We keep older industrial robots running for repair firms, and we need our own replacement joint servo motor with pinion, 6,000 a year. It has to give 6.7 N m continuously and 20 N m peak at 3,300 rpm. The robot's controller has a 400 V inverter, a 24 V brake output, a two-pole resolver input (7 V, 10 kHz) and a thermistor input. With the power off, the motor must hold at least 10 N m. Fitters lift it onto the arm by hand, so 14 kg at most. The arm leaves a space 170 mm square, and 215 mm behind the mounting face.

The gearbox has an 80 H7 bore, 15 mm deep, and M8 threads on a 123 mm square. The pinion has 15 straight teeth, module 1.25, 20 degrees, shift 0.3, 18 mm wide, with its tip 95 mm ahead of the mounting face. It drives two or three gears spaced evenly round it. Right behind the teeth the gearbox wants a smooth round nose, 31 mm in diameter and 60 mm long. Other joints need other noses and teeth later, so keep that change cheap. The harness enters at one side near the back, with a 55 x 31 mm oval gland plate on two M4 screws 46 mm apart; we'll fit its plugs to suit yours. Put a loose 78 x 2 O-ring in the box, which the fitter renews in the gearbox.

Gearbox oil must stay out of the motor, and so must dust and splashes, in shops at up to 40 C. Motors go out singly by parcel and a return costs us the margin, so they must stand rough handling. Aim for a build cost of 500 euros. We have machining, gear cutting, grinding, presses and a winding room, and regular suppliers for castings, forgings, extrusions, sheet metal, powder metal, plastics, rubber, heat treatment and coatings.

# The design

## What the joint asks

The rated point is 6.7 N m × 346 rad/s = 2.3 kW. At peak, the pinion's 18.75 mm pitch circle carries 20 / 0.0094 = 2.1 kN. With only two gears in mesh, each takes 1.07 kN, and their side forces cancel. That matters, because the middle of the teeth is 98 mm ahead of the middle of the front bearing.

For a parcel knock I take 50 g on a rotor of about 3 kg, so 1.5 kN along the shaft. The front bearing must be held both ways.

## Fitting everything into 215 mm

From the front come bearing, motor, brake, rear bearing and resolver. The connectors are the awkward item. A box on the side breaks the 170 mm width. Brackets 33 mm high behind the motor would bring its 193.5 mm to about 226 mm. So the connection box surrounds the rear bearing and resolver, and costs no length.

The gearbox screws limit the diameter. Their 16 mm washers reach in to a radius of 79 mm on the diagonal, so the body is 156 mm round there, with 1 mm to spare. Four flat lobes, 154 mm across, carry the housing screws between them. This leaves room for a 140 mm stator core.

## Torque from a short core

An 80 mm bore and a 42 mm core need a gap shear of 6.7 / (2π × 0.04² × 0.042) = 16 kPa at the rating and 47 kPa at peak, reasonable for NdFeB magnets and no fan.

A distributed winding has crossing end turns, some 25 mm at each end, which would use up the spare length. Twelve slots and ten poles with one coil per tooth need only 10 mm. Separate teeth would be easier to wind, but bring twelve joints in the yoke and more handling. The cost aim favours one closed ring, with 3 mm left between coils for the winding needle.

Each phase has four coils of 44 turns, estimated at 1.1 N m per ampere: 6.1 A rated and about 18 A peak. The line EMF at full speed is 2,315 / (1.73 × 6.1) = 219 V, which leaves the 400 V inverter room for winding drop.

Each 23 g magnet pulls outward with 0.0233 × 0.037 × 346² = 103 N. Over 19 × 41.5 mm of bond that is 0.13 MPa, and two layers of glass tape back it up. The running gap over the tape is 0.7 mm. Both cores are stamped from 0.35 mm electrical steel and bonded with baked varnish.

## A nose thicker than the seal

The 31 mm nose is thicker than the shaft at the 28 mm seal and the 30 mm bearing. Made in one piece, it would force both up a size, and every new nose would mean a new rotor shaft. The teeth also end hard against the nose, where a hob can't run out.

So there are three pieces. The shaft ends in an 18 mm stub, a 42CrMo4 sleeve is keyed and pressed onto it, and a case-hardened 16MnCr5 pinion with a 12 mm shank is keyed and pressed into the sleeve. A different joint changes only the last two.

The weakest section in torsion is the shank under its keyway. Taken as a 9.5 mm round, it sees 16 × 20,000 / (π × 9.5³) = 119 MPa. The pinion key bears with 3.3 kN on 16 × 1.5 mm, or 139 MPa. Tooth bending is about 1,067 / (16.5 × 1.25 × 0.3) = 170 MPa. The 9.5 mm round allows for the keyway's notch. Under reversing load, case-hardened 16MnCr5 endures about 250 MPa in torsion and 300 MPa in a tooth root, and a C45 key yields above 340 MPa, so they carry these.

The price is service: the seal and front bearing can't come off until the sleeve is pressed off, and its smooth surface gives a puller no groove. A split puller for its rear edge, 1.5 mm proud of the shaft, must be worked out before release.

## Bearings that stay put when hot

The front 6206 locates the shaft, against a collar and a circlip. Its outer ring is pressed into the flange and stands 0.2 mm proud, so a screwed plate always clamps it, even when the aluminium grows. The rear 6204 slides in its seat under a 180 N wave spring and takes up expansion. An O-ring in that seat keeps the outer ring from creeping.

## Holding the arm

Springs close the brake, so any loss of power applies it. Six springs of 85 N act on two linings at 37 mm mean radius: 510 × 2 × 0.35 × 0.037 = 13 N m. Holding the full 20 N m would take nearly 800 N of springs and a stronger coil to pull them off. The peak only accelerates the arm, so I don't pay for that.

The friction disc slides on a splined hub. The brake's 50 mm bore passes over the 47 mm rear bearing, so the brake comes away with the rear housing.

## Housings by what each one does

Iron housings would raise about 3.4 kg of aluminium to 9 kg and break the 14 kg limit.

- **Front flange:** A356-T6, gravity die cast, then turned, drilled and milled. It hangs the whole motor from four screws. At 24 N m each pulls about 16 kN, or nearly 120 MPa under its washer, so I want a heat-treated casting.
- **Stator housing:** 6063-T6 extrusion. A barrel cast in one with the rear end would need a core about 120 mm deep, whose draft would have to be machined away. An extrusion has no draft and a cheap die.
- **Rear housing and cover:** A380 die castings, since the box, bosses and ribs come free with the die.

The core is shrunk into the barrel with 0.2 mm of interference. At 100 C the aluminium has grown away by about 0.12 mm, and 0.08 mm still grips.

The brake body and hub are sintered, which gives pockets and spline without cutting. Retainer, clamps and brackets are stamped. These choices also serve the cost aim.

## Keeping oil and splashes out

A 75 x 3 O-ring on the pilot seals the gearbox bore, and an FKM lip seal the shaft. Both housing spigots have 139 x 2 O-rings. The cover has a 1.5 mm foam gasket, and cast feet stop its squeeze at 1 mm.

## Wiring that comes apart

Power, brake, resolver and thermistors have separate keyed connectors, so each unit comes out without cutting a lead. The stator and brake plugs pass through a 35 × 10.5 mm slot in the rear housing, and a split grommet then closes round their leads. Three thermistors, one per phase, are in series. The earth lead has its own screw on a bare boss.

The harness opening is a 36 × 24 mm oval. Its M4 holes are blind, so nothing leaks in through them.

## Building it

The wound stator is shrunk into its housing. The brake is screwed to the rear housing on the bench, and the two go on with the leads in sight through the empty bore. The rotor is built up with both bearings, flange, seal, sleeve and pinion. While sleeve and pinion are pressed on, the shaft stands on its tail, so the bearings take no load. The rotor then enters from the front between centres, with 24 V on the brake so that the hub finds the disc. Resolver, connectors and cover follow from the rear. The resolver turns to its commutation angle before its clamps are tightened.

## Check against the brief

- **6.7 N m, 20 N m, 3,300 rpm:** the shaft parts carry the peak if the gears share it evenly; torque constant and winding temperature to be tested, at 40 C ambient.
- **Holding 10 N m:** 13 N m calculated at a friction of 0.35; to be tested with worn linings. It does not hold the 20 N m peak.
- **Space:** met by the motor; 154 mm across flats, 156 mm on the round, 193.5 mm behind the face. The harness gland has only 8.8 mm to the side of that space, to be checked on the arm.
- **14 kg:** to be weighed; the estimate of 12.65 kg is the mass of a similar motor.
- **Gearbox, nose, pinion and gland sizes:** met; pilot 80 h7 × 13 mm, holes on 123 mm, nose 31 × 60 mm, 15 teeth 18 mm wide with their tip at 95 mm, gland seat 56 × 32 mm with screws 46 mm apart.
- **Controller:** voltages and resolver match. Still to be asked of the buyer: whether it gives 18 A peak and 1.15 A for the brake, commutates ten poles, and reads three PTC thermistors in series.
- **Other noses:** met; sleeve and pinion change, the shaft stays.
- **Oil, dust and splashes:** to be tested.
- **Parcel handling:** to be tested; the long nose needs support in the carton, which is still to be designed.
- **Loose O-ring:** met; one 78 x 2 ring lies beside the motor.
- **500 euros, 6,000 a year:** not costed; suppliers' prices and in-house work at that volume have to be added up first. The extruded barrel, closed stator ring, sintered brake parts and stampings serve it.

The weak spots are the seal behind a pressed sleeve, and the long overhang, which relies on the gears sharing their load. Tooth load and shaft bending with unequal shares are yet to be calculated, and the design isn't released until they are.

design.py (build123d, millimetres) builds the pieces and their assembly, and ends with product, the parts list, where each made piece names the folder of its shop programs. Its other words: bodies: what moves as one, the first standing still; joins: how the copies of a body hold; joints: a tree, each at 0 in the pose drawn; after: joints that move first; flexible: thin and springy; stops: copies that meet at the end of a range; springs: their two ends; cables: drawn only; order: each copy with the way it comes from, and how far; show: about six seconds of the product at work; beside: lies by the product; part_of: the larger machine; in_place: wound, tied or threaded where it sits; yearly: how many are made in a year; spec: the ratings, loads, sizes and flows of such a product; drives: what moves each axis. Part 1 of 2:

FILE: design.py
"""Robot joint servo motor with pinion: 12 slots, 10 poles, spring-applied brake, resolver.

Pieces are built with z along the shaft, toward the cover, and y up. Turned profiles are lists of (diameter, z).
"""
import math
from functools import cache

from build123d import *


# ---------------------------------------------------------------- front flange
FLANGE = 154
FLANGE_T = 18
FLANGE_FLAT = 84  # straight part of each side
FLANGE_CORNER = 69.5  # where the facets would meet on the diagonal
FLANGE_BLEND_R = 20
EAR_R = 10.5
FLANGE_EDGE_DRAFT = 1
FLANGE_DRAFT = 2
FLANGE_STOCK = 1.2  # left on the casting for machining
MOUNT_PITCH = 123  # square of four M8 screws into the gearbox, at 24 N m; their ISO 7089 washers clear the body by 1 and press with 120 MPa
MOUNT_SINK = 10.6  # chamfer of their clearance holes
PILOT_D = 80  # h7, into the gearbox
PILOT_L = 13
PILOT_RECESS_D = 68
PILOT_RECESS_L = 2
PILOT_RING = (75, 3)  # O-ring, bore and cord
PILOT_RING_Z = -7
PILOT_GROOVE_W = 4
SEAL = (28, 52, 7)  # DIN 3760: shaft, bore, width
SEAL_SEAT_Z = -1.5
THROAT_D = 44
FRONT_BEARING = (30, 62, 16)  # 6206
FRONT_BEARING_Z = 4
FRONT_SEAT_GRIP = 0.02  # N7: the outer ring goes into the warmed flange
FRONT_NIP = 0.2  # the outer ring stands proud of the hub, by 0.08 if it is narrow, so that the retainer clamps it hot or cold
FRONT_SHOULDER_D = 55
FRONT_HUB_D = 78
FRONT_RIB_W = 7
FRONT_WEB_Z = 9  # floor of the pockets between the ribs
RETAINER_PCD = 92
RETAINER_T = 3  # its three arms spring by the nip as their screws are drawn down; it is drawn flat
RETAINER_CORNER_R = 11
RETAINER_ANGLES = (90, 210, 330)

# ---------------------------------------------------------------- stator housing
BODY = 154  # across the flats
BODY_D = 156  # round part between the lobes
LOBE_W = 93
LOBE_R = 7
LOBE_ROOT_R = 5
DIE_MARK = (-LOBE_W / 2, 68, 1)  # a fine groove along one lobe: x, y, width
PORT_D = 6.8  # extruded through the lobes' free corners; the housing is bolted down by them for drilling
HOUSING_L = 120
TIE = (-40, 70.5)  # housing screw in the top lobe; the others follow as a pinwheel
TIE_HOLE = 9
TIE_SLOT_W = 15
TIE_SLOT_L = 9.5
TIE_THREAD_L = 20
DOWEL = (5, 10)  # clocks flange, rear housing and brake
FRONT_DOWEL, REAR_DOWEL = (30, 70.5), (71.5, -28)  # the rear one under the thick wall
DOWEL_OUT = 4
DOWEL_PLAY = 0.2  # in flange and rear housing, which their spigots centre
SPIGOT_D = 142
SPIGOT_L = 8
SPIGOT_PLAY = 0.05  # H7/g6
SPIGOT_BORE = 129
REAR_SPIGOT_BORE = 133  # leaves the plugs a way past the brake
SPIGOT_RING = (139, 2)
SPIGOT_GROOVE_W = 2.8
EXTRUDED_BORE = 137
FIT = 0.02  # comes off the male part of a pilot or sliding seat
PRESS = 0.03  # goes on the male part of a keyed, steel press fit
BEARING_PRESS = 0.01  # k6

# ---------------------------------------------------------------- rear housing and cover
REAR_L = 45.5
REAR_DRAFT = 0.75
POCKET_DRAFT = 1
CORE_DRAFT = 2
REAR_STOCK = 0.5  # left on the casting for machining
REAR_WALL = 4
LOBE_CORE = (7.5, 30)  # takes the lump out under a cover screw: diameter and depth
HUB_CORE = (5.5, 13)  # and under a resolver clamp
REAR_EAR_T = 9
TIE_POCKET_R = 7
POCKET_EDGE_R = 2.5  # blends the pockets' long edges, and runs on through gasket and cover
BRAKE_SEAT_Z = 4
BRAKE_PILOT_L = 2
WEB_Z = 8  # floor of the connection box behind the brake
FLOOR_Z = 5  # and round it
REAR_BEARING = (20, 47, 14)  # 6204
REAR_BEARING_GAP = 2  # between brake and bearing
CREEP_RING = (REAR_BEARING[1], 2)  # O-ring that keeps the floating outer ring from turning
CREEP_GROOVE = (50.4, 2.6)  # diameter and width: a squeeze of 15%
WAVE = (39.2, 46.6, 0.7, 2.2)  # wave spring: bore, outside, sheet, working height
WAVE_SQUEEZE = 0.3  # drawn into its seats; it stands 3.8 high when free
REAR_THROAT_D = 39
REAR_HUB_D = 59
RESOLVER_SEAT_Z = 25
REAR_RIB = (3.5, 11)  # width and height
REAR_RIB_ANGLES = (30, 210, 330)
BOSS_D = 9
BOSS_H = 4
LEAD_SLOT = (35, 10.5)  # passes the plugs of stator and brake before the grommet is in
LEAD_SLOT_R = 59.5
LEAD_SLOT_ANGLE = 165
LEAD_SLOT_DRAFT = 4
LEAD_PAD = 3  # flat rim round the slot
GROMMET_WALL = 1.2
GROMMET_HEAD = (2, 1.5)  # overhang and height
GROMMET_LIP = (0.8, 1.6)
GROMMET_SPLIT = (2, 7)  # opens to go round the leads: width, and place along the inner side
EARTH_AT = (-56, -22)
EARTH_LUG_ANGLE = 60
OPENING = (36, 24)  # passes the plugs of the robot's harness, on the far side
OPENING_SEAT = (56, 32, 0.8)  # takes the harness's gland plate
OPENING_AT = (-7, 26)  # y and z
OPENING_SCREW_PITCH = 46
OPENING_M4 = (5, 6.1)  # thread and drill, blind so that nothing passes the gland's seal
OPENING_WALL = 8
GASKET_T = 1.5  # self-adhesive, closed-cell EPDM foam
GASKET_GAP = 1  # squeezed by a third
COVER_T = 9
COVER_CROWN = (142, 10)  # diameter of the flat middle, and the slope from there to the edge
COVER_WALL = 3
COVER_HOLLOW_D = 140
COVER_EDGE_R = 1.2
COVER_EAR_T = 2.7
COVER_RECESS_R = 6
COVER_DRAFT = 3
COVER_STOP_R = 3.7  # feet under the screws bear on the rim and set the gasket's squeeze
COVER_BOSS_R = 7  # metal round a cover screw
FIFTH_SCREW_Y = 27  # beside the cable opening
PEG = (3, 3)  # diameter, and depth in the rim
PEGS = ((73, -26), (73, 14))  # they locate gasket and cover; turned wrongly, the cover stands off on them
PEG_HOLE = (3.5, 3.5)  # diameter and depth
PRY_NOTCH = (8, 1.2, 1)  # long, deep, high
PRY_NOTCH_AT = 26

# ---------------------------------------------------------------- shaft and pinion
MODULE = 1.25
TEETH = 15
SHIFT = 0.3
PRESSURE_ANGLE = 20
BACKLASH = 0.08
PINION_L = 18
PINION_CHAMFER = 1.2
SHANK = (12, 26)  # of the pinion
SLEEVE_D = 31
SLEEVE_L = 60
SEAM_Z = -17  # where the sleeve butts on the shaft
STUB = (18, 26)  # of the shaft, inside the sleeve
SLEEVE_RELIEF = (25, 5)  # run-out for the broach
CENTRE_D = 4  # 60 degree centre holes
COLLAR_D = 39
CORE_SEAT_D = 34
CORE_SHRINK = 0.07  # the aluminium rings keep 0.04 of it at 100 C
CORE_KEYWAY = (6, 1.8)
NECK_D = 30
HUB_SEAT_D = 25
TAIL_D = 12
TAIL_THREAD = (10, 1, 9.5)  # M10 x 1, and its length behind the resolver
KEYS = {4: (4, 2.5, 1.8), 6: (6, 3.5, 2.8), 8: (7, 4, 3.3)}  # DIN 6885 by width: height, depth in shaft, depth in hub
PINION_KEY, STUB_KEY, HUB_KEY, TAIL_KEY = (4, 20), (6, 20), (8, 18), (4, 10)
CIRCLIPS = {20: (1.2, 19, 4, 2.6), 25: (1.2, 23.9, 4.4, 3), 30: (1.5, 28.6, 5, 3.5)}  # DIN 471 by shaft: thickness, groove, lug, back

# ---------------------------------------------------------------- stator and rotor
SLOTS = 12
POLES = 10
LAMINATION_T = 0.35  # with its coat of bonding varnish
LAMINATIONS = 120
STACK_Z = 42
STATOR_D = 140
STATOR_SHRINK = 0.2  # the aluminium housing keeps 0.08 of it at 100 C
STATOR_BORE = 80
TOOTH_W = 11
TOOTH_FROM = 44  # from the axis to the back of the shoe
TOOTH_TO = 61  # and to the yoke
SHOE_T = 1.7
SLOT_MOUTH = 3  # passes the winding needle
NOTCH_R = 1.5  # lines the sheets up as they are stacked
LINER_T = 0.25  # aramid paper, unbroken round each slot
LINER_OUT = 1.5  # beyond each end of the core
INSULATOR_WALL = 1
INSULATOR_CHEEK = 1.5
INSULATOR_END = 3
INSULATOR_R = 1.5  # under the first turns
INSULATOR_RIBS = (7, 1)  # two ribs bear on the tooth's end, between the liners: pitch and width
INSULATOR_GAP = 1  # between the two halves, over the liner: the core's length may stray
INSULATOR_H = 11
INSULATOR_PLAY = 0.1
PLASTIC_DRAFT = 0.5
END_TURN_H = 7
COIL_GAP = 3  # between neighbours in a slot, for the winding needle
CHEEK_GAP = 1  # between the insulators at the yoke
THERMISTOR = (3, 9, 2.5)
THERMISTOR_R = 49
THERMISTOR_COILS = (5, 6, 8)  # one on each phase
ROTOR_D = 74
MAGNET_SEAT_R = 34.5
MAGNET_W = 19
MAGNET_T = 4.4
MAGNET_L = 41.5  # shorter than a core that lacks a sheet
BAND_T = 0.4
ROTOR_HOLE = (8, 51)  # diameter and circle
BALANCE_RING_T = 6

# ---------------------------------------------------------------- brake
BRAKE_D = 106
BRAKE_BORE = 50  # the whole brake, disc and all, passes over the rear bearing
BRAKE_L = 27
BRAKE_PCD = 94  # screws, spacers and springs
BRAKE_FIXING_ANGLES = (60, 180, 300)
BRAKE_SPACER_ANGLES = (0, 120, 240)
BRAKE_SPRING_ANGLES = (30, 90, 150, 210, 270, 330)
BRAKE_DOWEL_ANGLE = 0
BRAKE_LEAD_SLOT = 6  # through the outer pole and as deep as the pocket: the leads slide down it, and their splices are potted in it
BRAKE_LEAD_DEPTH = 14  # behind the pole face
COIL_POCKET = (65, 82, 21)  # inside, outside, depth
BOBBIN_L = 20
BOBBIN_WALL = 1.4
SPRING = (1.3, 8, 6, 19.5)  # wire, outside, active coils, free length: 85 N each as fitted
SPRING_POCKET = (8.4, 14)
AIR_GAP = 0.2
ARMATURE_T = 4.8
ARMATURE_BORE = 53
END_PLATE_T = 3.8
END_PLATE_BORE = 56
END_PLATE_SINK = 9  # ISO 10642 M4
DISC_D = 86  # the spacers keep it within 1 of the middle, which the chamfers of hub and disc take up
DISC_T = 7
DISC_STOCK = 0.3  # left on each lining for facing
LINING_BORE = 60
DISC_WEB_T = 5
SPACER_D = 7
SPLINE = (1.25, 40, 30)  # module, teeth, pressure angle
SPLINE_PLAY = 0.15
HUB_LEAD = (2, 1.5)  # chamfer on the ends of the hub's teeth: radial, axial
DISC_LEAD = 1  # and on those of the disc
HUB_Z = 93
HUB_L = 20
HUB_CHAMFER = 0.5

# ---------------------------------------------------------------- resolver and connectors
RESOLVER_D = 52.4  # size 21
RESOLVER_L = 16
RESOLVER_FLANGE_T = 4
RESOLVER_BODY_D = 47
RESOLVER_ROTOR_D = 31
RESOLVER_LEAD_ANGLE = 200
CLAMP_D = 16
CLAMP_FLAT = 6
CLAMP_T = 2.5
CLAMP_GAP = 0.2  # the resolver's flange stands proud of the hub, so that the clamps bear on it
CLAMP_R = 32.5
CLAMP_ANGLES = (0, 120, 240)
CONNECTOR = (8, 22)  # thick, long; a single row of pins, so that it passes the lead slot
CONNECTOR_BACK = 10  # behind its bracket
CONNECTOR_LUG = 1.5
WIDE_PLUG, NARROW_PLUG = (27, 25.4), (14.4, 12.7)  # width, and middle above the bracket's seat
POWER_PINS, SIGNAL_PINS, PAIR_PINS = (4, 6.35), (6, 4.2), (2, 6.35)  # ways and pitch
BRACKET_AT = ((-6, 49), (-6, -49))  # power over brake, signal over thermistors
BRACKET = (36, 17, 33)  # wide, foot, high
BRACKET_T = 2
BRACKET_CORNER_R = 2
BRACKET_HOLE_AT = (10.5, 12.5)
LUG_T = 1.6
LUG_L = 14  # from the screw to the barrel's end
LUG_BARREL_D = 4.2
LOCK_WASHER = (4.1, 7.6, 0.9)  # DIN 127 B, pressed flat
NUT = (16, 8.4)  # ISO 4032 M10: across flats, height

SPARE_RING = (78, 2)
SPARE_RING_AT = (-61, -83)

THREADS = {4: (0.7, 3.3, 4.5), 5: (0.8, 4.2, 5.5), 8: (1.25, 6.8, 9)}  # pitch, core drill, clearance hole
M4_DEPTH, M5_DEPTH = 8, 11  # of blind threads
BRAKE_M4_DEPTH = 11

# ---------------------------------------------------------------- worked out; stations are measured from the mounting face
AXIS_H = BODY / 2
REAR_Z = FLANGE_T + HOUSING_L
COVER_Z = REAR_Z + REAR_L + GASKET_GAP
SLEEVE_Z = SEAM_Z - SLEEVE_L
STUB_Z = SEAM_Z - STUB[1]
RETAINER_Z = FRONT_BEARING_Z + FRONT_BEARING[2]
FRONT_HUB_Z = RETAINER_Z - FRONT_NIP
STACK_L = round(LAMINATIONS * LAMINATION_T, 2)
STACK_END = STACK_Z + STACK_L
COIL_END = STACK_END + INSULATOR_END + END_TURN_H
POLE_Z = REAR_Z + BRAKE_SEAT_Z - BRAKE_L
ARMATURE_Z = POLE_Z - AIR_GAP - ARMATURE_T
DISC_Z = ARMATURE_Z - DISC_T
SPACER_L = POLE_Z - DISC_Z
SPRING_L = SPRING_POCKET[1] + AIR_GAP
REAR_BEARING_Z = REAR_Z + BRAKE_SEAT_Z + REAR_BEARING_GAP
CREEP_RING_Z = REAR_BEARING_Z + REAR_BEARING[2] / 2
WAVE_Z = REAR_BEARING_Z + REAR_BEARING[2]
RESOLVER_Z = REAR_Z + RESOLVER_SEAT_Z
CLAMP_Z = RESOLVER_Z + RESOLVER_FLANGE_T
REAR_HUB_Z = CLAMP_Z - CLAMP_GAP - REAR_Z
NUT_Z = RESOLVER_Z + RESOLVER_L
TAIL_END = NUT_Z + TAIL_THREAD[2]
PINION_D = MODULE * (TEETH + 2 + 2 * SHIFT)
PINION_ROOT_D = MODULE * (TEETH - 2.5 + 2 * SHIFT)
MAGNET_R = MAGNET_SEAT_R + MAGNET_T


def tan(angle):
    return math.tan(math.radians(angle))


def polar(radius, angle):
    return radius * math.cos(math.radians(angle)), radius * math.sin(math.radians(angle))


def on_circle(diameter, angles):
    return [polar(diameter / 2, angle) for angle in angles]


def pinwheel(x, y):
    """A point and its three quarter turns."""
    return [(x, y), (-y, x), (-x, -y), (y, -x)]


QUARTERS = (0, 90, 180, 270)
TIES = pinwheel(*TIE)
MOUNTS = pinwheel(MOUNT_PITCH / 2, MOUNT_PITCH / 2)
FREE_LOBES = pinwheel(-TIE[0], TIE[1])
FIFTH_SCREW = (TIE[1], FIFTH_SCREW_Y)
COVER_SCREWS = [*FREE_LOBES, FIFTH_SCREW]
RETAINER_SCREWS = on_circle(RETAINER_PCD, RETAINER_ANGLES)
BRAKE_FIXINGS = on_circle(BRAKE_PCD, BRAKE_FIXING_ANGLES)
BRAKE_SPACERS = on_circle(BRAKE_PCD, BRAKE_SPACER_ANGLES)
BRAKE_SPRINGS = on_circle(BRAKE_PCD, BRAKE_SPRING_ANGLES)
BRAKE_DOWEL = polar(BRAKE_PCD / 2, BRAKE_DOWEL_ANGLE)
CLAMP_SCREWS = on_circle(2 * CLAMP_R, CLAMP_ANGLES)
BRACKET_SCREWS = [(x + BRACKET_HOLE_AT[0], y + side * BRACKET_HOLE_AT[1]) for x, y in BRACKET_AT for side in (1, -1)]
OPENING_SCREWS = [(OPENING_AT[0] + side * OPENING_SCREW_PITCH / 2, OPENING_AT[1]) for side in (1, -1)]
OPENING_SEAT_X = BODY / 2 - OPENING_SEAT[2]
REAR_TOP_INSET = (REAR_L + REAR_STOCK) * tan(REAR_DRAFT)
POCKET_TOP_GROWTH = (REAR_L - REAR_EAR_T) * tan(POCKET_DRAFT)
SHAFT_KEYS = [(STUB_KEY, STUB[0], SEAM_Z - STUB[1] / 2), (HUB_KEY, HUB_SEAT_D, HUB_Z + HUB_L / 2), (TAIL_KEY, TAIL_D, RESOLVER_Z + 2 + TAIL_KEY[1] / 2)]  # key, seat, middle
CIRCLIP_GROOVES = [(FRONT_BEARING[0], FRONT_BEARING_Z - CIRCLIPS[30][0] - 0.1), (HUB_SEAT_D, HUB_Z + HUB_L), (REAR_BEARING[0], WAVE_Z)]  # shaft, front edge


# ================================================================ shared sketches and cutters
def half_section(*profiles):
    """The closed outline through lists of (diameter, z), to revolve about z."""
    with BuildSketch(Plane.XZ) as section:
        with BuildLine():
            Polyline(*[(d / 2, z) for profile in profiles for d, z in profile], close=True)
        make_face()
    return section.sketch


def band(inside, outside, z0, z1):
    return half_section([(inside, z0), (outside, z0), (outside, z1), (inside, z1)])


def chamfered_band(inside, outside, length, chamfer):
    a, b, c = inside, outside, chamfer
    return half_section([(a + 2 * c, 0), (b - 2 * c, 0), (b, c), (b, length - c), (b - 2 * c, length), (a + 2 * c, length), (a, length - c), (a, c)])


def blind_hole(d, depth, core, core_depth):
    """Cutter, from z = 0 down: a tapped or reamed hole, and the drilled one that runs on below it."""
    with BuildPart() as hole:
        revolve(half_section([(0, 0), (d, 0), (d, -depth), (core, -depth), (core, -core_depth), (0, -core_depth - core / 2 / tan(70))]), Axis.Z)
    return hole.part


def drill_depth(d, depth):
    return depth + 3 * THREADS[d][0]


def tapped_hole(d, depth):
    return blind_hole(d, depth, THREADS[d][1], drill_depth(d, depth))


def dowel_hole(depth):
    return blind_hole(DOWEL[0], depth, DOWEL[0] - 0.2, depth + 0.6)


def drilled_hole(d, depth):
    """Cutter, from z = 0 down, with the drill's point."""
    with BuildPart() as hole:
        revolve(half_section([(0, 0), (d, 0), (d, -depth), (0, -depth - d / 2 / tan(70))]), Axis.Z)
    return hole.part


def dowel_socket():
    """The hole for the free end of a dowel."""
    return drilled_hole(DOWEL[0] + DOWEL_PLAY, DOWEL_OUT + 0.5)


def facing(x, y, z, way):
    """A place on a face that looks along +z (way = 1) or -z (way = -1)."""
    return Location((x, y, z), (0 if way > 0 else 180, 0, 0))


def body_outline(inset=0.0):
    """The section of the body: a round tube with four flat lobes."""
    across, lobe, radius = BODY - 2 * inset, LOBE_W - 2 * inset, BODY_D / 2 - inset
    with BuildSketch() as outline:
        Circle(radius)
        Rectangle(across, across, mode=Mode.INTERSECT)
        RectangleRounded(across, lobe, LOBE_R - inset)
        RectangleRounded(lobe, across, LOBE_R - inset)
        fillet([v for v in outline.vertices() if abs(math.hypot(v.X, v.Y) - radius) < 0.01], LOBE_ROOT_R + inset)
    return outline.sketch


def corner_relief(x, y, radius):
    """Room of that radius round a screw, open toward the nearest corner of the body."""
    size = 40
    with BuildSketch() as relief:
        with Locations((x + math.copysign(size / 2 - radius, x), y + math.copysign(size / 2 - radius, y))):
            RectangleRounded(size, size, radius)
    return relief.sketch


def rim_outline(inset=0.0):
    """The outside of the rear housing's rim, which gasket and cover follow."""
    with BuildSketch() as outline:
        add(body_outline(REAR_TOP_INSET + inset))
        for tie in TIES:
            add(corner_relief(*tie, TIE_POCKET_R + POCKET_TOP_GROWTH + inset), mode=Mode.SUBTRACT)
        fillet(corners(outline), POCKET_EDGE_R - inset)
    return outline.sketch


def box_corners():
    """The inside of the connection box at its rim, clockwise, as (x, y, corner radius)."""
    flat, pad = BODY / 2 - REAR_TOP_INSET - REAR_WALL, BODY / 2 - OPENING_WALL
    wall, floor = (abs(v) - TIE_POCKET_R - POCKET_TOP_GROWTH - REAR_WALL for v in TIE)
    lobe, lobe_root = (abs(v) - COVER_BOSS_R for v in TIE)
    bend = [(*polar(BODY_D / 2 - REAR_WALL, 48), 30), (floor, 45, 4)]
    side = [(-wall, floor, 10), (-wall, flat, 3), (lobe, flat, 3), (lobe, lobe_root, 3), *bend]
    fifth = [(-wall - 6, floor, 8), (-wall + 1, lobe_root, 3), (-FIFTH_SCREW_Y + 4, lobe_root, 4), (-FIFTH_SCREW_Y + 9, pad, 4)]
    opening_side = [*fifth, (lobe, pad, 2.5), (lobe, lobe_root, 2.5), *bend]
    return [(*pinwheel(x, y)[-k], r) for k, points in enumerate((side, opening_side, side, side)) for x, y, r in points]


def rounded_polygon(points):
    with BuildSketch() as outline:
        with BuildLine():
            FilletPolyline(*[p[:2] for p in points], radius=[p[2] for p in points], close=True)
        make_face()
    return outline.sketch


def drafted(sketch, z, height, angle):
    """A prism from the sketch at z, up or down, that narrows by the draft angle."""
    with BuildPart() as prism:
        extrude(Pos(0, 0, z) * sketch, abs(height), dir=(0, 0, height))
        walls = [face for face in prism.faces() if abs(face.normal_at().Z) < 0.01]
        draft(walls, Plane((0, 0, z), z_dir=(0, 0, height)), angle)
    return prism.part


def faces_at(part, z):
    """The flat faces of a part that lie at that height."""
    return ShapeList(face for face in part.faces().filter_by(Plane.XY) if abs(face.center().Z - z) < 0.01)


def corners(sketch):
    """The vertices of a sketch at which its outline has a kink."""
    found = []
    for vertex in sketch.vertices():
        at = Vector(vertex)
        ways = [edge % end for edge in sketch.edges() for end in (0, 1) if (edge @ end - at).length < 1e-4]
        if abs(ways[0].dot(ways[1])) < 0.9999:
            found.append(vertex)
    return found


def toothed_outline(module, teeth, pressure_angle, thickness, root_d, tip_d):
    """Involute teeth, one on +x, of that thickness on the pitch circle, with round roots."""
    alpha, pitch = math.radians(pressure_angle), 360 / teeth
    base_r = module * teeth / 2 * math.cos(alpha)

    def half_angle(r):
        roll = math.acos(base_r / r)
        return math.degrees(thickness / (module * teeth) + math.tan(alpha) - alpha - math.tan(roll) + roll)

    start = max(root_d / 2 + 0.42 * module, base_r)
    radii = (start, (start + tip_d / 2) / 2, tip_d / 2)
    with BuildSketch() as outline:
        with BuildLine():
            for k in range(teeth):
                up, down = ([polar(r, k * pitch + side * half_angle(r)) for r in radii] for side in (-1, 1))
                ThreePointArc(*up)
                ThreePointArc(up[-1], polar(tip_d / 2, k * pitch), down[-1])
                ThreePointArc(*down[::-1])
                ThreePointArc(down[0], polar(root_d / 2, (k + 0.5) * pitch), polar(start, (k + 1) * pitch - half_angle(start)))
        make_face()
    return outline.sketch


def key_plane(key, seat_d, z):
    """The floor of a keyway on the underside of a shaft, with x along the shaft."""
    return Plane((0, -(seat_d / 2 - KEYS[key[0]][1]), z), x_dir=(0, 0, 1), z_dir=(0, -1, 0))


def hub_keyway(width, bore):
    """The section of a DIN 6885 keyway on the underside of a bore."""
    with BuildSketch() as keyway:
        Rectangle(width, bore / 2 + KEYS[width][2], align=(Align.CENTER, Align.MAX))
    return keyway.sketch


# ================================================================ front flange
BEYOND = 2 * FLANGE  # a diameter outside every piece
SPIGOT_END = FLANGE_T + SPIGOT_L
RECESS_Z = PILOT_RECESS_L - PILOT_L
FRONT_SEAT_D = FRONT_BEARING[1] - FRONT_SEAT_GRIP
FLANGE_FRONT = [(PILOT_D - 2, -PILOT_L), (PILOT_D - FIT, 1 - PILOT_L), (PILOT_D - FIT, 0)]
FLANGE_SEAL_BORE = [(PILOT_RECESS_D + 1, -PILOT_L), (PILOT_RECESS_D, 0.5 - PILOT_L), (PILOT_RECESS_D, RECESS_Z), (SEAL[1] + 1, RECESS_Z), (SEAL[1], RECESS_Z + 1), (SEAL[1], SEAL_SEAT_Z), (THROAT_D, SEAL_SEAT_Z)]
FLANGE_REAR = [(SPIGOT_D - 1, SPIGOT_END), (SPIGOT_D - SPIGOT_PLAY, SPIGOT_END - 1), (SPIGOT_D - SPIGOT_PLAY, FLANGE_T)]
FLANGE_BEARING_BORE = [(SPIGOT_BORE, SPIGOT_END), (SPIGOT_BORE, FRONT_HUB_Z), (FRONT_SEAT_D + 1, FRONT_HUB_Z), (FRONT_SEAT_D, FRONT_HUB_Z - 1), (FRONT_SEAT_D, FRONT_BEARING_Z),
                       (FRONT_SHOULDER_D, FRONT_BEARING_Z), (FRONT_SHOULDER_D, FRONT_BEARING_Z - 1), (THROAT_D, FRONT_BEARING_Z - 1)]
PILOT_GROOVE = (PILOT_RING[0], PILOT_RING_Z - PILOT_GROOVE_W / 2, PILOT_RING_Z + PILOT_GROOVE_W / 2)
FLANGE_GROOVE = (SPIGOT_RING[0], FLANGE_T + (SPIGOT_L - SPIGOT_GROOVE_W) / 2, FLANGE_T + (SPIGOT_L + SPIGOT_GROOVE_W) / 2)


def flange_outline():
    with BuildSketch() as outline:
        with BuildLine():
            sides = zip(pinwheel(FLANGE / 2, FLANGE_FLAT / 2), pinwheel(FLANGE_CORNER, FLANGE_CORNER), pinwheel(FLANGE_FLAT / 2, FLANGE / 2))
            Polyline(*[point for side in sides for point in side], close=True)
        make_face()
        ears = [v for v in outline.vertices() if abs(abs(v.X) - abs(v.Y)) < 0.01]
        fillet(ears, EAR_R)
        fillet(corners(outline), FLANGE_BLEND_R)
    return outline.sketch


def flange_pockets():
    """Six pockets between hub, ribs and spigot, at their floor."""
    with BuildSketch() as pockets:
        Circle(SPIGOT_BORE / 2 - 2 * FLANGE_STOCK)
        Circle(FRONT_HUB_D / 2, mode=Mode.SUBTRACT)
        for angle in RETAINER_ANGLES:
            Rectangle(FLANGE, FRONT_RIB_W, rotation=angle, mode=Mode.SUBTRACT)
            Rectangle(FLANGE, 2 * FRONT_RIB_W, rotation=angle, align=(Align.MIN, Align.CENTER), mode=Mode.SUBTRACT)  # wider, for a retainer screw
        fillet(pockets.vertices(), 5)
    return pockets.sketch


@cache
def flange_casting():
    """The flange as it leaves the die, parted at its front face. The pilot is cast solid, as the foot of the middle riser."""
    s, lean = FLANGE_STOCK, 2 * tan(FLANGE_DRAFT)
    pilot, spigot, seat = PILOT_D + 2 * s, SPIGOT_D + 2 * s, FRONT_BEARING[1] - 2 * s
    with BuildPart() as casting:
        extrude(Pos(0, 0, -s) * flange_outline(), FLANGE_T + 2 * s, taper=FLANGE_EDGE_DRAFT)
        revolve(half_section([(0, -PILOT_L - s), (pilot, -PILOT_L - s), (pilot + PILOT_L * lean, -s), (0, -s)]), Axis.Z)
        revolve(half_section([(0, FLANGE_T), (spigot + (SPIGOT_L + s) * lean, FLANGE_T), (spigot, SPIGOT_END + s), (0, SPIGOT_END + s)]), Axis.Z)
        core = [(0, -s), (THROAT_D - 3 * s, -s), (THROAT_D - 2 * s, FRONT_BEARING_Z + s), (seat - FRONT_BEARING[2] * lean, FRONT_BEARING_Z + s), (seat, FRONT_HUB_Z + s),
                (SPIGOT_BORE - 2 * s - SPIGOT_L * lean, FRONT_HUB_Z + s), (SPIGOT_BORE - 2 * s, SPIGOT_END + s), (0, SPIGOT_END + s)]
        revolve(half_section(core), Axis.Z, mode=Mode.SUBTRACT)
        for pocket in flange_pockets().faces():
            extrude(Pos(0, 0, FRONT_WEB_Z) * pocket, FRONT_HUB_Z + s - FRONT_WEB_Z, dir=(0, 0, 1), taper=-FLANGE_DRAFT, mode=Mode.SUBTRACT)
        fillet(faces_at(casting, FRONT_WEB_Z).edges(), 3)
        fillet([edge for z in (-s, FLANGE_T + s) for face in faces_at(casting, z) for edge in face.inner_wires().edges()], 1.5)
    return casting.part


def make_front_flange():
    with BuildPart() as flange:
        add(flange_casting())
        turned = half_section(FLANGE_FRONT, [(BEYOND, 0), (BEYOND, FLANGE_T)], FLANGE_REAR[::-1], FLANGE_BEARING_BORE, FLANGE_SEAL_BORE[::-1])
        revolve(turned, Axis.Z, mode=Mode.INTERSECT)
        revolve(band(PILOT_GROOVE[0], BEYOND, *PILOT_GROOVE[1:]), Axis.Z, mode=Mode.SUBTRACT)
        revolve(band(FLANGE_GROOVE[0], BEYOND, *FLANGE_GROOVE[1:]), Axis.Z, mode=Mode.SUBTRACT)
        with Locations(*[facing(*at, 0, -1) for at in MOUNTS]):
            CounterSinkHole(TIE_HOLE / 2, MOUNT_SINK / 2, FLANGE_T, 90)
        with Locations(*[facing(*at, 0, -1) for at in TIES]):
            Hole(TIE_HOLE / 2, FLANGE_T)
        with BuildSketch():  # the screw heads lie in slots that are open to the edge
            for angle in QUARTERS:
                with Locations(Rot(0, 0, angle) * Pos(TIE[0], TIE[1] + TIE_SLOT_W / 2)):
                    SlotCenterToCenter(TIE_SLOT_W, TIE_SLOT_W, rotation=90)
        extrude(amount=TIE_SLOT_L, mode=Mode.SUBTRACT)
        with Locations(*[facing(*at, FRONT_HUB_Z, 1) for at in RETAINER_SCREWS]):
            add(tapped_hole(5, M5_DEPTH), mode=Mode.SUBTRACT)
        with Locations(facing(*FRONT_DOWEL, FLANGE_T, 1)):
            add(dowel_socket(), mode=Mode.SUBTRACT)
    return flange.part


def make_bearing_retainer():
    with BuildPart() as retainer:
        with BuildSketch() as plate:
            RegularPolygon(RETAINER_PCD / 2 + 2 * RETAINER_CORNER_R, 3, rotation=RETAINER_ANGLES[0])
            fillet(plate.vertices(), RETAINER_CORNER_R)
            Circle(FRONT_SHOULDER_D / 2, mode=Mode.SUBTRACT)
            with Locations(*RETAINER_SCREWS):
                Circle(THREADS[5][2] / 2, mode=Mode.SUBTRACT)
        extrude(amount=RETAINER_T)
    return retainer.part


# ================================================================ stator housing
STACK_SEAT = (STACK_Z - FLANGE_T - 2, STACK_END - FLANGE_T)
HOUSING_FRONT_BORE = [(SPIGOT_D + 1.2, 0), (SPIGOT_D, 1.5), (SPIGOT_D, STACK_SEAT[0] - 3), (STATOR_D, STACK_SEAT[0]), (STATOR_D, STACK_SEAT[1]), (EXTRUDED_BORE, STACK_SEAT[1])]
HOUSING_REAR_BORE = [(SPIGOT_D + 1.2, HOUSING_L), (SPIGOT_D, HOUSING_L - 1.5), (SPIGOT_D, HOUSING_L - SPIGOT_L - 1), (EXTRUDED_BORE, HOUSING_L - SPIGOT_L - 4)]


def housing_profile():
    """The extruded section, solid where the housing screws go."""
    with BuildSketch() as profile:
        add(body_outline())
        Circle(EXTRUDED_BORE / 2, mode=Mode.SUBTRACT)
        with Locations(*FREE_LOBES):
            Circle(PORT_D / 2, mode=Mode.SUBTRACT)
        with Locations(DIE_MARK[:2]):
            Circle(DIE_MARK[2] / 2, mode=Mode.SUBTRACT)
    return profile.sketch


def make_stator_housing():
    with BuildPart() as housing:
        extrude(housing_profile(), HOUSING_L)
        for bore in (HOUSING_FRONT_BORE, HOUSING_REAR_BORE):
            revolve(half_section([(0, bore[0][1])], bore, [(0, bore[-1][1])]), Axis.Z, mode=Mode.SUBTRACT)
        for z, way, dowel in ((0, -1, FRONT_DOWEL), (HOUSING_L, 1, REAR_DOWEL)):
            with Locations(*[facing(*at, z, way) for at in TIES]):
                add(tapped_hole(8, TIE_THREAD_L), mode=Mode.SUBTRACT)
            with Locations(facing(*dowel, z, way)):
                add(dowel_hole(DOWEL[1] - DOWEL_OUT), mode=Mode.SUBTRACT)
    return housing.part


# ================================================================ rear housing, gasket and cover
WAVE_SEAT_Z = WAVE_Z + WAVE[3] - REAR_Z
WEB_FRONT_Z = BRAKE_SEAT_Z - BRAKE_PILOT_L
LEAD_SLOT_PLACE = Rot(0, 0, LEAD_SLOT_ANGLE) * Pos(LEAD_SLOT_R, 0)
REAR_SPIGOT = [(SPIGOT_D - 1, -SPIGOT_L), (SPIGOT_D - SPIGOT_PLAY, 1 - SPIGOT_L), (SPIGOT_D - SPIGOT_PLAY, 0)]
REAR_GROOVE = (SPIGOT_RING[0], -(SPIGOT_L + SPIGOT_GROOVE_W) / 2, -(SPIGOT_L - SPIGOT_GROOVE_W) / 2)
REAR_BEARING_BORE = [(REAR_SPIGOT_BORE, -SPIGOT_L), (REAR_SPIGOT_BORE, WEB_FRONT_Z), (BRAKE_D + 1, WEB_FRONT_Z), (BRAKE_D, WEB_FRONT_Z + 0.5),
                     (BRAKE_D, BRAKE_SEAT_Z), (REAR_BEARING[1] + 1, BRAKE_SEAT_Z), (REAR_BEARING[1], BRAKE_SEAT_Z + 1), (REAR_BEARING[1], WAVE_SEAT_Z), (REAR_THROAT_D, WAVE_SEAT_Z)]
BEARING_GROOVE = (CREEP_GROOVE[0], CREEP_RING_Z - REAR_Z - CREEP_GROOVE[1] / 2, CREEP_RING_Z - REAR_Z + CREEP_GROOVE[1] / 2)
REAR_RESOLVER_BORE = [(RESOLVER_D + 1, REAR_HUB_Z), (RESOLVER_D, REAR_HUB_Z - 0.5), (RESOLVER_D, RESOLVER_SEAT_Z), (REAR_THROAT_D, RESOLVER_SEAT_Z)]


@cache
def rear_casting():
    """The rear housing as it leaves the die, parted at its front face."""
    s, lean = REAR_STOCK, 2 * tan(CORE_DRAFT)
    top, hub_top, web_front = REAR_L + s, REAR_HUB_Z + s, WEB_FRONT_Z - s
    with BuildPart() as casting:
        add(drafted(body_outline(), -s, top + s, REAR_DRAFT))
        for tie in TIES:
            add(drafted(corner_relief(*tie, TIE_POCKET_R + POCKET_TOP_GROWTH), top, REAR_EAR_T - top, POCKET_DRAFT), mode=Mode.SUBTRACT)
        kinks = [Vector(vertex) for vertex in corners(faces_at(casting, top)[0])]
        fillet([edge for edge in casting.edges() if edge.center().Z < top - 1 and any(edge.distance_to(kink) < 0.01 for kink in kinks)], POCKET_EDGE_R)
        add(drafted(rounded_polygon(box_corners()), top, FLOOR_Z - top, CORE_DRAFT), mode=Mode.SUBTRACT)
        revolve(half_section([(0, FLOOR_Z), (BRAKE_D + 9, FLOOR_Z), (BRAKE_D + 1, WEB_Z), (0, WEB_Z)]), Axis.Z)
        with BuildSketch(mode=Mode.PRIVATE) as hub:  # bearing hub, with the bosses of the resolver clamps
            spread = (hub_top - WEB_Z) * tan(CORE_DRAFT)
            Circle(REAR_HUB_D / 2 + spread)
            with Locations(*CLAMP_SCREWS):
                Circle(BOSS_D / 2 + spread)
            fillet(corners(hub), 2)
        add(drafted(hub.sketch, WEB_Z, hub_top - WEB_Z, CORE_DRAFT))
        fillet([*faces_at(casting, FLOOR_Z).edges(), *faces_at(casting, WEB_Z).edges()], 0.8)
        with BuildSketch(Plane.XY.offset(FLOOR_Z)):  # bosses for the brackets and the earth screw
            with Locations(*BRACKET_SCREWS, EARTH_AT):
                Circle(BOSS_D / 2 + 0.5)
        extrude(amount=WEB_Z + BOSS_H + s - FLOOR_Z, taper=2 * CORE_DRAFT)
        with BuildSketch(Plane.XY.offset(WEB_Z)):  # seat of the grommet
            with Locations(LEAD_SLOT_PLACE):
                SlotOverall(*(size + 2 * LEAD_PAD for size in LEAD_SLOT), rotation=90)
        extrude(amount=FLOOR_Z - WEB_Z, taper=-LEAD_SLOT_DRAFT)
        with BuildSketch(Plane.XY.offset(FLOOR_Z)):  # ribs from hub to wall
            for angle in REAR_RIB_ANGLES:
                with Locations(Rot(0, 0, angle) * Pos(REAR_HUB_D / 2 - 1, 0)):
                    Rectangle((BODY - REAR_HUB_D) / 2 - 2, REAR_RIB[0], align=(Align.MIN, Align.CENTER))
        extrude(amount=REAR_RIB[1], taper=1.5 * CORE_DRAFT)
        revolve(half_section([(0, -SPIGOT_L - s), (SPIGOT_D + 2 * s, -SPIGOT_L - s), (SPIGOT_D + 2 * s + SPIGOT_L * lean, -s), (0, -s)]), Axis.Z)
        recess, seat = REAR_SPIGOT_BORE - 2 * s, REAR_BEARING[1] - 1.5 * s
        front_core = [(0, -SPIGOT_L - s), (recess, -SPIGOT_L - s), (recess - 1, web_front), (BRAKE_D - 2 * s, web_front), (BRAKE_D - 3 * s, BRAKE_SEAT_Z - s),
                      (seat, BRAKE_SEAT_Z - s), (seat - (WAVE_SEAT_Z - BRAKE_SEAT_Z) * lean, WAVE_SEAT_Z - s)]
        rear_core = [(REAR_THROAT_D - 3 * s, WAVE_SEAT_Z - s), (REAR_THROAT_D - 2 * s, RESOLVER_SEAT_Z + s), (RESOLVER_D - 3 * s, RESOLVER_SEAT_Z + s), (RESOLVER_D - 2 * s, hub_top), (0, hub_top)]
        revolve(half_section(front_core, rear_core), Axis.Z, mode=Mode.SUBTRACT)
        for screws, thread, depth, core, root, face in ((COVER_SCREWS, 5, M5_DEPTH, LOBE_CORE, -s, top), (CLAMP_SCREWS, 4, M4_DEPTH, HUB_CORE, BRAKE_SEAT_Z - s, hub_top)):
            with BuildSketch(Plane.XY.offset(root)):
                with Locations(*screws):
                    Circle(core[0] / 2)
            extrude(amount=core[1], taper=CORE_DRAFT, mode=Mode.SUBTRACT)
            with BuildSketch(Plane.XY.offset(face)):  # leads for the core drill
                with Locations(*screws):
                    Circle(THREADS[thread][1] / 2 - 0.15)
            extrude(amount=-depth, taper=CORE_DRAFT, mode=Mode.SUBTRACT)
        with BuildSketch(Plane.XY.offset(WEB_Z)):  # way for the stator and brake leads
            with Locations(LEAD_SLOT_PLACE):
                SlotOverall(*LEAD_SLOT, rotation=90)
        extrude(amount=web_front - WEB_Z, taper=LEAD_SLOT_DRAFT, mode=Mode.SUBTRACT)
    return casting.part


def make_rear_housing():
    with BuildPart() as housing:
        add(rear_casting())
        rim = [(BEYOND, 0), (BEYOND, REAR_L), (2 * CLAMP_R + 2 * BOSS_D, REAR_L), (2 * CLAMP_R + 2 * BOSS_D, REAR_HUB_Z)]
        revolve(half_section(REAR_SPIGOT, rim, REAR_RESOLVER_BORE, REAR_BEARING_BORE[::-1]), Axis.Z, mode=Mode.INTERSECT)
        revolve(band(REAR_GROOVE[0], BEYOND, *REAR_GROOVE[1:]), Axis.Z, mode=Mode.SUBTRACT)
        revolve(band(0, *BEARING_GROOVE), Axis.Z, mode=Mode.SUBTRACT)
        with Locations(*[facing(*at, REAR_EAR_T, 1) for at in TIES]):
            Hole(TIE_HOLE / 2, REAR_EAR_T)
        with Locations(*[facing(*at, WEB_Z, 1) for at in BRAKE_FIXINGS]):
            Hole(THREADS[5][2] / 2, WEB_Z)
        with Locations(facing(*BRAKE_DOWEL, WEB_Z, 1)):
            Hole((DOWEL[0] + DOWEL_PLAY) / 2, WEB_Z)
        with BuildSketch(Plane.XY.offset(WEB_Z + BOSS_H)):  # spot faces
            with Locations(*BRACKET_SCREWS, EARTH_AT):
                Circle(BOSS_D / 2 + 1.5)
        extrude(amount=REAR_STOCK, mode=Mode.SUBTRACT)
        with BuildSketch(Plane.XY.offset(WEB_Z + BOSS_H)):  # M4 through
            with Locations(*BRACKET_SCREWS, EARTH_AT):
                Circle(4 / 2)
        extrude(amount=-WEB_Z - BOSS_H, mode=Mode.SUBTRACT)
        with Locations(*[facing(*at, REAR_HUB_Z, 1) for at in CLAMP_SCREWS]):
            add(tapped_hole(4, M4_DEPTH), mode=Mode.SUBTRACT)
        with Locations(*[facing(*at, REAR_L, 1) for at in COVER_SCREWS]):
            add(tapped_hole(5, M5_DEPTH), mode=Mode.SUBTRACT)
        with Locations(*[facing(*at, REAR_L, 1) for at in PEGS]):
            add(drilled_hole(*PEG_HOLE), mode=Mode.SUBTRACT)
        with Locations(facing(*REAR_DOWEL, 0, -1)):
            add(dowel_socket(), mode=Mode.SUBTRACT)
        with BuildSketch(Plane.YZ.offset(OPENING_SEAT_X)):
            with Locations(OPENING_AT):
                SlotOverall(*OPENING_SEAT[:2])
        extrude(amount=OPENING_SEAT[2], mode=Mode.SUBTRACT)
        with BuildSketch(Plane.YZ.offset(OPENING_SEAT_X)):
            with Locations(OPENING_AT):
                SlotOverall(*OPENING)
        extrude(amount=-OPENING_WALL - 2, mode=Mode.SUBTRACT)
        with Locations(*[Plane((OPENING_SEAT_X, *yz), z_dir=(1, 0, 0)) for yz in OPENING_SCREWS]):
            add(blind_hole(4, OPENING_M4[0], THREADS[4][1], OPENING_M4[1]), mode=Mode.SUBTRACT)
    return housing.part


def lead_oval(grown, z):
    """The outline of the lead slot, grown all round."""
    with BuildSketch(Plane.XY.offset(z)) as oval:
        SlotOverall(*(size + 2 * grown for size in LEAD_SLOT), rotation=90)
    return oval.sketch


def make_lead_grommet():
    """Lines the slot in the web; z = 0 is the underside of its head."""
    web = WEB_Z - WEB_FRONT_Z
    neck = -web * tan(LEAD_SLOT_DRAFT)
    with BuildPart() as grommet:
        extrude(lead_oval(GROMMET_HEAD[0], 0), GROMMET_HEAD[1])
        extrude(lead_oval(0, 0), -web, taper=LEAD_SLOT_DRAFT)
        extrude(lead_oval(neck + GROMMET_LIP[0], -web), -GROMMET_LIP[1], taper=30)
        extrude(lead_oval(neck - GROMMET_WALL, GROMMET_HEAD[1]), -GROMMET_HEAD[1] - web - GROMMET_LIP[1], mode=Mode.SUBTRACT)
        fillet(grommet.faces().sort_by(Axis.Z)[-1].edges(), 0.8)
        with BuildSketch():
            with Locations((0, GROMMET_SPLIT[1])):
                Rectangle(LEAD_SLOT[1], GROMMET_SPLIT[0], align=(Align.MAX, Align.CENTER))
        extrude(amount=2 * web, both=True, mode=Mode.SUBTRACT)
    return grommet.part


def make_cover_gasket():
    """Its self-adhesive back keeps it on the cover."""
    with BuildPart() as gasket:
        with BuildSketch():
            add(rim_outline(0.1))
            add(rounded_polygon(box_corners()), mode=Mode.SUBTRACT)
            for screw in COVER_SCREWS:  # it passes inside the cover's feet and screws
                add(corner_relief(*screw, COVER_STOP_R + 0.2), mode=Mode.SUBTRACT)
            with Locations(*PEGS):
                Circle(PEG[0] / 2 + 0.1, mode=Mode.SUBTRACT)
        extrude(amount=GASKET_T)
    return gasket.part


def pry_notches():
    """Cutters for the notches in which the cover is prised off."""
    with BuildPart() as notches:
        with BuildSketch():
            for angle in QUARTERS[:3]:
                with Locations(Rot(0, 0, angle) * Pos(-PRY_NOTCH_AT, BODY / 2 - REAR_TOP_INSET)):
                    Rectangle(PRY_NOTCH[0], 2 * PRY_NOTCH[1])
        extrude(amount=PRY_NOTCH[2], taper=3 * COVER_DRAFT)
    return notches.part


@cache
def cover_casting():
    """The cover as it leaves the die, parted at its seat."""
    with BuildPart() as casting:
        outline = rim_outline()
        add(drafted(outline, 0, COVER_T, COVER_DRAFT))
        flat, slope = COVER_CROWN
        revolve(half_section([(flat, COVER_T), (BEYOND, COVER_T), (BEYOND, COVER_T - (BEYOND - flat) / 2 * tan(slope))]), Axis.Z, mode=Mode.SUBTRACT)
        fillet(casting.faces().sort_by(Axis.Z)[-2].outer_wire().edges().filter_by(lambda edge: COVER_T / 2 < edge.bounding_box().max.Z < COVER_T - 0.1), COVER_EDGE_R)
        for screw in COVER_SCREWS:
            add(drafted(corner_relief(*screw, COVER_RECESS_R), COVER_T, COVER_EAR_T - COVER_T, 2 * COVER_DRAFT), mode=Mode.SUBTRACT)
        with BuildSketch(mode=Mode.PRIVATE) as hollow:
            Circle(COVER_HOLLOW_D / 2)
            add(corner_relief(*FIFTH_SCREW, COVER_RECESS_R + COVER_WALL), mode=Mode.SUBTRACT)
            fillet(corners(hollow), 3)
        add(drafted(hollow.sketch, 0, COVER_T - COVER_WALL, 2 * COVER_DRAFT), mode=Mode.SUBTRACT)
        fillet(faces_at(casting, COVER_T - COVER_WALL).edges(), 1.5)
        add(pry_notches(), mode=Mode.SUBTRACT)
        for screw in COVER_SCREWS:
            with BuildSketch(mode=Mode.PRIVATE) as foot:
                add(outline)
                add(corner_relief(*screw, COVER_STOP_R), mode=Mode.INTERSECT)
            add(drafted(foot.sketch, 0, -GASKET_GAP, COVER_DRAFT))
        with BuildSketch():
            with Locations(*PEGS):
                Circle(PEG[0] / 2)
        extrude(amount=-GASKET_GAP - PEG[1], taper=COVER_DRAFT)
        chamfer(faces_at(casting, -GASKET_GAP - PEG[1]).edges(), 0.4)
    return casting.part


def make_cover():
    with BuildPart() as cover:
        add(cover_casting())
        with Locations(*[facing(*at, COVER_EAR_T, 1) for at in COVER_SCREWS]):
            Hole(THREADS[5][2] / 2, COVER_EAR_T + GASKET_GAP)
    return cover.part


# ================================================================ shaft, sleeve and pinion
def steps(way, *sections):
    """The profile of a stepped shaft from its end inward: each section is (diameter, start, chamfer), and the last only closes it."""
    points = []
    for (d, z, chamfer), (_, end, _) in zip(sections, sections[1:]):
        points += [(d - 2 * chamfer, z), (d, z + way * chamfer), (d, end)]
    return points


CORE_SEAT = (STACK_Z - BALANCE_RING_T, STACK_END + BALANCE_RING_T + 1)
CENTRE_L = CENTRE_D / 2 / tan(30)
THREAD_RELIEF = (TAIL_THREAD[0] - 1.5, NUT_Z - 2.5, NUT_Z - 0.5)  # under the resolver, so that the whole nut is on the thread
SHAFT_FRONT = steps(1, (STUB[0] + PRESS, STUB_Z, 1), (SEAL[0], SEAM_Z, 0.8), (FRONT_BEARING[0] + BEARING_PRESS, -0.5, 0.5), (COLLAR_D, RETAINER_Z, 0.5), (0, CORE_SEAT[0] - 2, 0))
SHAFT_REAR = steps(-1, (TAIL_THREAD[0], TAIL_END, 0.8), (TAIL_D - FIT, THREAD_RELIEF[1], 0.4), (REAR_BEARING[0] + BEARING_PRESS, RESOLVER_Z, 1), (HUB_SEAT_D - FIT, REAR_BEARING_Z, 0.4),
                   (NECK_D, HUB_Z, 0.4), (CORE_SEAT_D + CORE_SHRINK, CORE_SEAT[1], 1), (COLLAR_D, CORE_SEAT[0], 0.5), (0, CORE_SEAT[0] - 1, 0))
SHAFT_GROOVES = [(CIRCLIPS[d][1], z, z + CIRCLIPS[d][0] + 0.1) for d, z in CIRCLIP_GROOVES] + [THREAD_RELIEF]
CORE_KEYWAY_Z = STACK_Z - CORE_KEYWAY[0] / 2  # its closed end; it runs out at the rear


def make_shaft():
    with BuildPart() as shaft:
        front_centre, rear_centre = [(0, STUB_Z + CENTRE_L), (CENTRE_D, STUB_Z)], [(CENTRE_D, TAIL_END), (0, TAIL_END - CENTRE_L)]
        revolve(half_section(front_centre, SHAFT_FRONT, SHAFT_REAR[::-1], rear_centre), Axis.Z)
        for d, z0, z1 in SHAFT_GROOVES:
            revolve(band(d, COLLAR_D, z0, z1), Axis.Z, mode=Mode.SUBTRACT)
        for key, seat, z in SHAFT_KEYS:
            with BuildSketch(key_plane(key, seat, z)):
                SlotOverall(key[1], key[0])
            extrude(amount=seat, mode=Mode.SUBTRACT)
        length = CORE_SEAT[1] + CORE_KEYWAY[0] - CORE_KEYWAY_Z
        with BuildSketch(Plane((0, CORE_KEYWAY[1] - CORE_SEAT_D / 2, CORE_KEYWAY_Z + length / 2), x_dir=(0, 0, 1), z_dir=(0, -1, 0))):
            SlotOverall(length, CORE_KEYWAY[0])
        extrude(amount=CORE_SEAT_D, mode=Mode.SUBTRACT)
    return shaft.part


SLEEVE_STEP = SLEEVE_L - STUB[1] - 1 - SLEEVE_RELIEF[1]

SLEEVE_OUTSIDE = [(SLEEVE_D - 1.6, 0), (SLEEVE_D, 0.8), (SLEEVE_D, SLEEVE_L - 0.5), (SLEEVE_D - 1, SLEEVE_L)]
SLEEVE_REAR_BORE = [(STUB[0] + 1.6, SLEEVE_L), (STUB[0], SLEEVE_L - 0.8), (STUB[0], SLEEVE_STEP), (SHANK[0], SLEEVE_STEP)]
SLEEVE_FRONT_BORE = [(SHANK[0] + 1.2, 0), (SHANK[0], 0.6)]


def make_pinion_sleeve():
    with BuildPart() as sleeve:
        revolve(half_section(SLEEVE_OUTSIDE, SLEEVE_REAR_BORE, SLEEVE_FRONT_BORE[::-1]), Axis.Z)
        revolve(band(SHANK[0], SLEEVE_RELIEF[0], SLEEVE_STEP, SLEEVE_STEP + SLEEVE_RELIEF[1]), Axis.Z, mode=Mode.SUBTRACT)
        extrude(hub_keyway(PINION_KEY[0], SHANK[0]), SLEEVE_STEP, mode=Mode.SUBTRACT)
        extrude(Pos(0, 0, SLEEVE_STEP) * hub_keyway(STUB_KEY[0], STUB[0]), SLEEVE_L - SLEEVE_STEP, mode=Mode.SUBTRACT)
    return sleeve.part


PINION_HEAD = [(PINION_D - 2 * PINION_CHAMFER, -PINION_L), (PINION_D, PINION_CHAMFER - PINION_L), (PINION_D, -0.3)]
PINION_SHANK = [(SHANK[0] - 1.6, SHANK[1]), (SHANK[0] + PRESS, SHANK[1] - 0.8), (SHANK[0] + PRESS, 0), (PINION_D - 0.6, 0)]


def make_pinion():
    """A piece of its own, so that the hob can run out behind the teeth."""
    thickness = MODULE * (math.pi / 2 + 2 * SHIFT * tan(PRESSURE_ANGLE)) - BACKLASH
    with BuildPart() as pinion:
        extrude(toothed_outline(MODULE, TEETH, PRESSURE_ANGLE, thickness, PINION_ROOT_D, PINION_D), -PINION_L)
        revolve(band(0, SHANK[0] + 1, 0, SHANK[1]), Axis.Z)
        blank = [(PINION_HEAD[0][0], -PINION_L), (PINION_D + 0.2, PINION_CHAMFER + 0.1 - PINION_L), (PINION_D + 0.2, -0.4)]
        revolve(half_section([(0, CENTRE_L - PINION_L), (CENTRE_D, -PINION_L)], blank, PINION_SHANK[::-1], [(0, SHANK[1])]), Axis.Z, mode=Mode.INTERSECT)
        with BuildSketch(key_plane(PINION_KEY, SHANK[0], SHANK[1] / 2)):
            SlotOverall(PINION_KEY[1], PINION_KEY[0])
        extrude(amount=SHANK[0], mode=Mode.SUBTRACT)
    return pinion.part


# ================================================================ rotor
def make_rotor_lamination():
    with BuildPart() as lamination:
        with BuildSketch():
            Circle(ROTOR_D / 2)
            with PolarLocations(MAGNET_SEAT_R, POLES):  # flats for the magnets, with ribs between them
                Rectangle(MAGNET_T, MAGNET_W + 0.2, align=(Align.MIN, Align.CENTER), mode=Mode.SUBTRACT)
            with PolarLocations(ROTOR_HOLE[1] / 2, POLES):
                Circle(ROTOR_HOLE[0] / 2, mode=Mode.SUBTRACT)
            Circle(CORE_SEAT_D / 2, mode=Mode.SUBTRACT)
            with Locations((0, CORE_KEYWAY[1] - 0.2 - CORE_SEAT_D / 2)):  # tab in the shaft's keyway
                Rectangle(CORE_KEYWAY[0] - 0.2, CORE_KEYWAY[1], align=(Align.CENTER, Align.MAX))
        extrude(amount=LAMINATION_T)
    return lamination.part


def make_balance_ring():
    with BuildPart() as ring:
        revolve(chamfered_band(CORE_SEAT_D, ROTOR_D, BALANCE_RING_T, 0.5), Axis.Z)
    return ring.part


def make_magnet():
    with BuildPart() as magnet:
        with BuildSketch() as section:
            Circle(MAGNET_R)
            with Locations((MAGNET_SEAT_R, 0)):
                Rectangle(2 * MAGNET_T, MAGNET_W, align=(Align.MIN, Align.CENTER), mode=Mode.INTERSECT)
            chamfer(section.vertices().sort_by(Axis.X)[-2:], 1.2)  # the gap widens at the edges, against cogging
        extrude(amount=MAGNET_L)
    return magnet.part


def make_magnet_band():
    with BuildPart() as tape:
        revolve(band(2 * MAGNET_R, 2 * (MAGNET_R + BAND_T), 0, MAGNET_L), Axis.Z)
    return tape.part


# ================================================================ stator
TOOTH_ANGLES = [360 / SLOTS * k for k in range(SLOTS)]
HALF_PITCH = 180 / SLOTS


def slot_outline():
    """The slot between the tooth on +x and the next, with its mouth running into the bore."""
    def turn(points):
        return [(x * math.cos(a) - y * math.sin(a), x * math.sin(a) + y * math.cos(a)) for x, y in points for a in [math.radians(HALF_PITCH)]]

    mouth = turn([(STATOR_BORE / 2 - 2, -SLOT_MOUTH / 2), (STATOR_BORE / 2 + SHOE_T, -SLOT_MOUTH / 2)])
    side = [*mouth, (TOOTH_FROM, TOOTH_W / 2), (TOOTH_TO, TOOTH_W / 2)]
    other = turn(turn([(x, -y) for x, y in side[::-1]]))
    with BuildSketch() as slot:
        with BuildLine():
            Polyline(*side, (TOOTH_TO, TOOTH_TO * tan(HALF_PITCH)), *other, close=True)
        make_face()
    return slot.sketch


def make_stator_lamination():
    """The sheets are bonded into a core, so they have no interlocks."""
    with BuildPart() as lamination:
        with BuildSketch():  # twelve T-shaped teeth in one closed ring, without joints in the yoke
            Circle((STATOR_D + STATOR_SHRINK) / 2)
            Circle(STATOR_BORE / 2, mode=Mode.SUBTRACT)
            slot = slot_outline()
            with PolarLocations(0, SLOTS):
                add(slot, mode=Mode.SUBTRACT)
            with PolarLocations(STATOR_D / 2, SLOTS):
                Circle(NOTCH_R, mode=Mode.SUBTRACT)
        extrude(amount=LAMINATION_T)
    return lamination.part


def make_slot_liner():
    """Lies on the slot's walls from one shoe's tip to the other; z = 0 is the front of the core."""
    with BuildPart() as liner:
        with BuildSketch(Plane.XY.offset(-LINER_OUT)):
            add(slot_outline())
            add(offset(slot_outline(), -LINER_T, kind=Kind.INTERSECTION, mode=Mode.PRIVATE), mode=Mode.SUBTRACT)
            Rectangle(2 * TOOTH_FROM, SLOT_MOUTH + 1, rotation=HALF_PITCH, mode=Mode.SUBTRACT)
        extrude(amount=STACK_L + 2 * LINER_OUT)
    return liner.part


SKIRT_L = (STACK_L - INSULATOR_GAP) / 2
PASSAGE_W = TOOTH_W + 2 * LINER_T + INSULATOR_PLAY
BARREL_W = PASSAGE_W + 2 * (INSULATOR_WALL + SKIRT_L * tan(PLASTIC_DRAFT))
CHEEKS = (TOOTH_FROM + LINER_T + INSULATOR_PLAY, TOOTH_TO - LINER_T - INSULATOR_PLAY)


def tooth_passage(length):
    """The room for tooth and liners in an insulator, wider toward the open end."""
    half, lean, high = PASSAGE_W / 2, tan(PLASTIC_DRAFT), LINER_OUT + 0.2
    outer, inner = ((INSULATOR_RIBS[0] + way * INSULATOR_RIBS[1]) / 2 for way in (1, -1))
    side = [(half + SKIRT_L * lean, -SKIRT_L), (half - high * lean, high), (outer + 0.1, high), (outer, 0), (inner, 0), (inner - 0.1, high)]
    with BuildPart() as passage:
        with BuildSketch(Plane.YZ.offset(sum(CHEEKS) / 2)):
            Polygon(*side, *[(-y, z) for y, z in side[::-1]], align=None)
        extrude(amount=length / 2, both=True)
    return passage.part
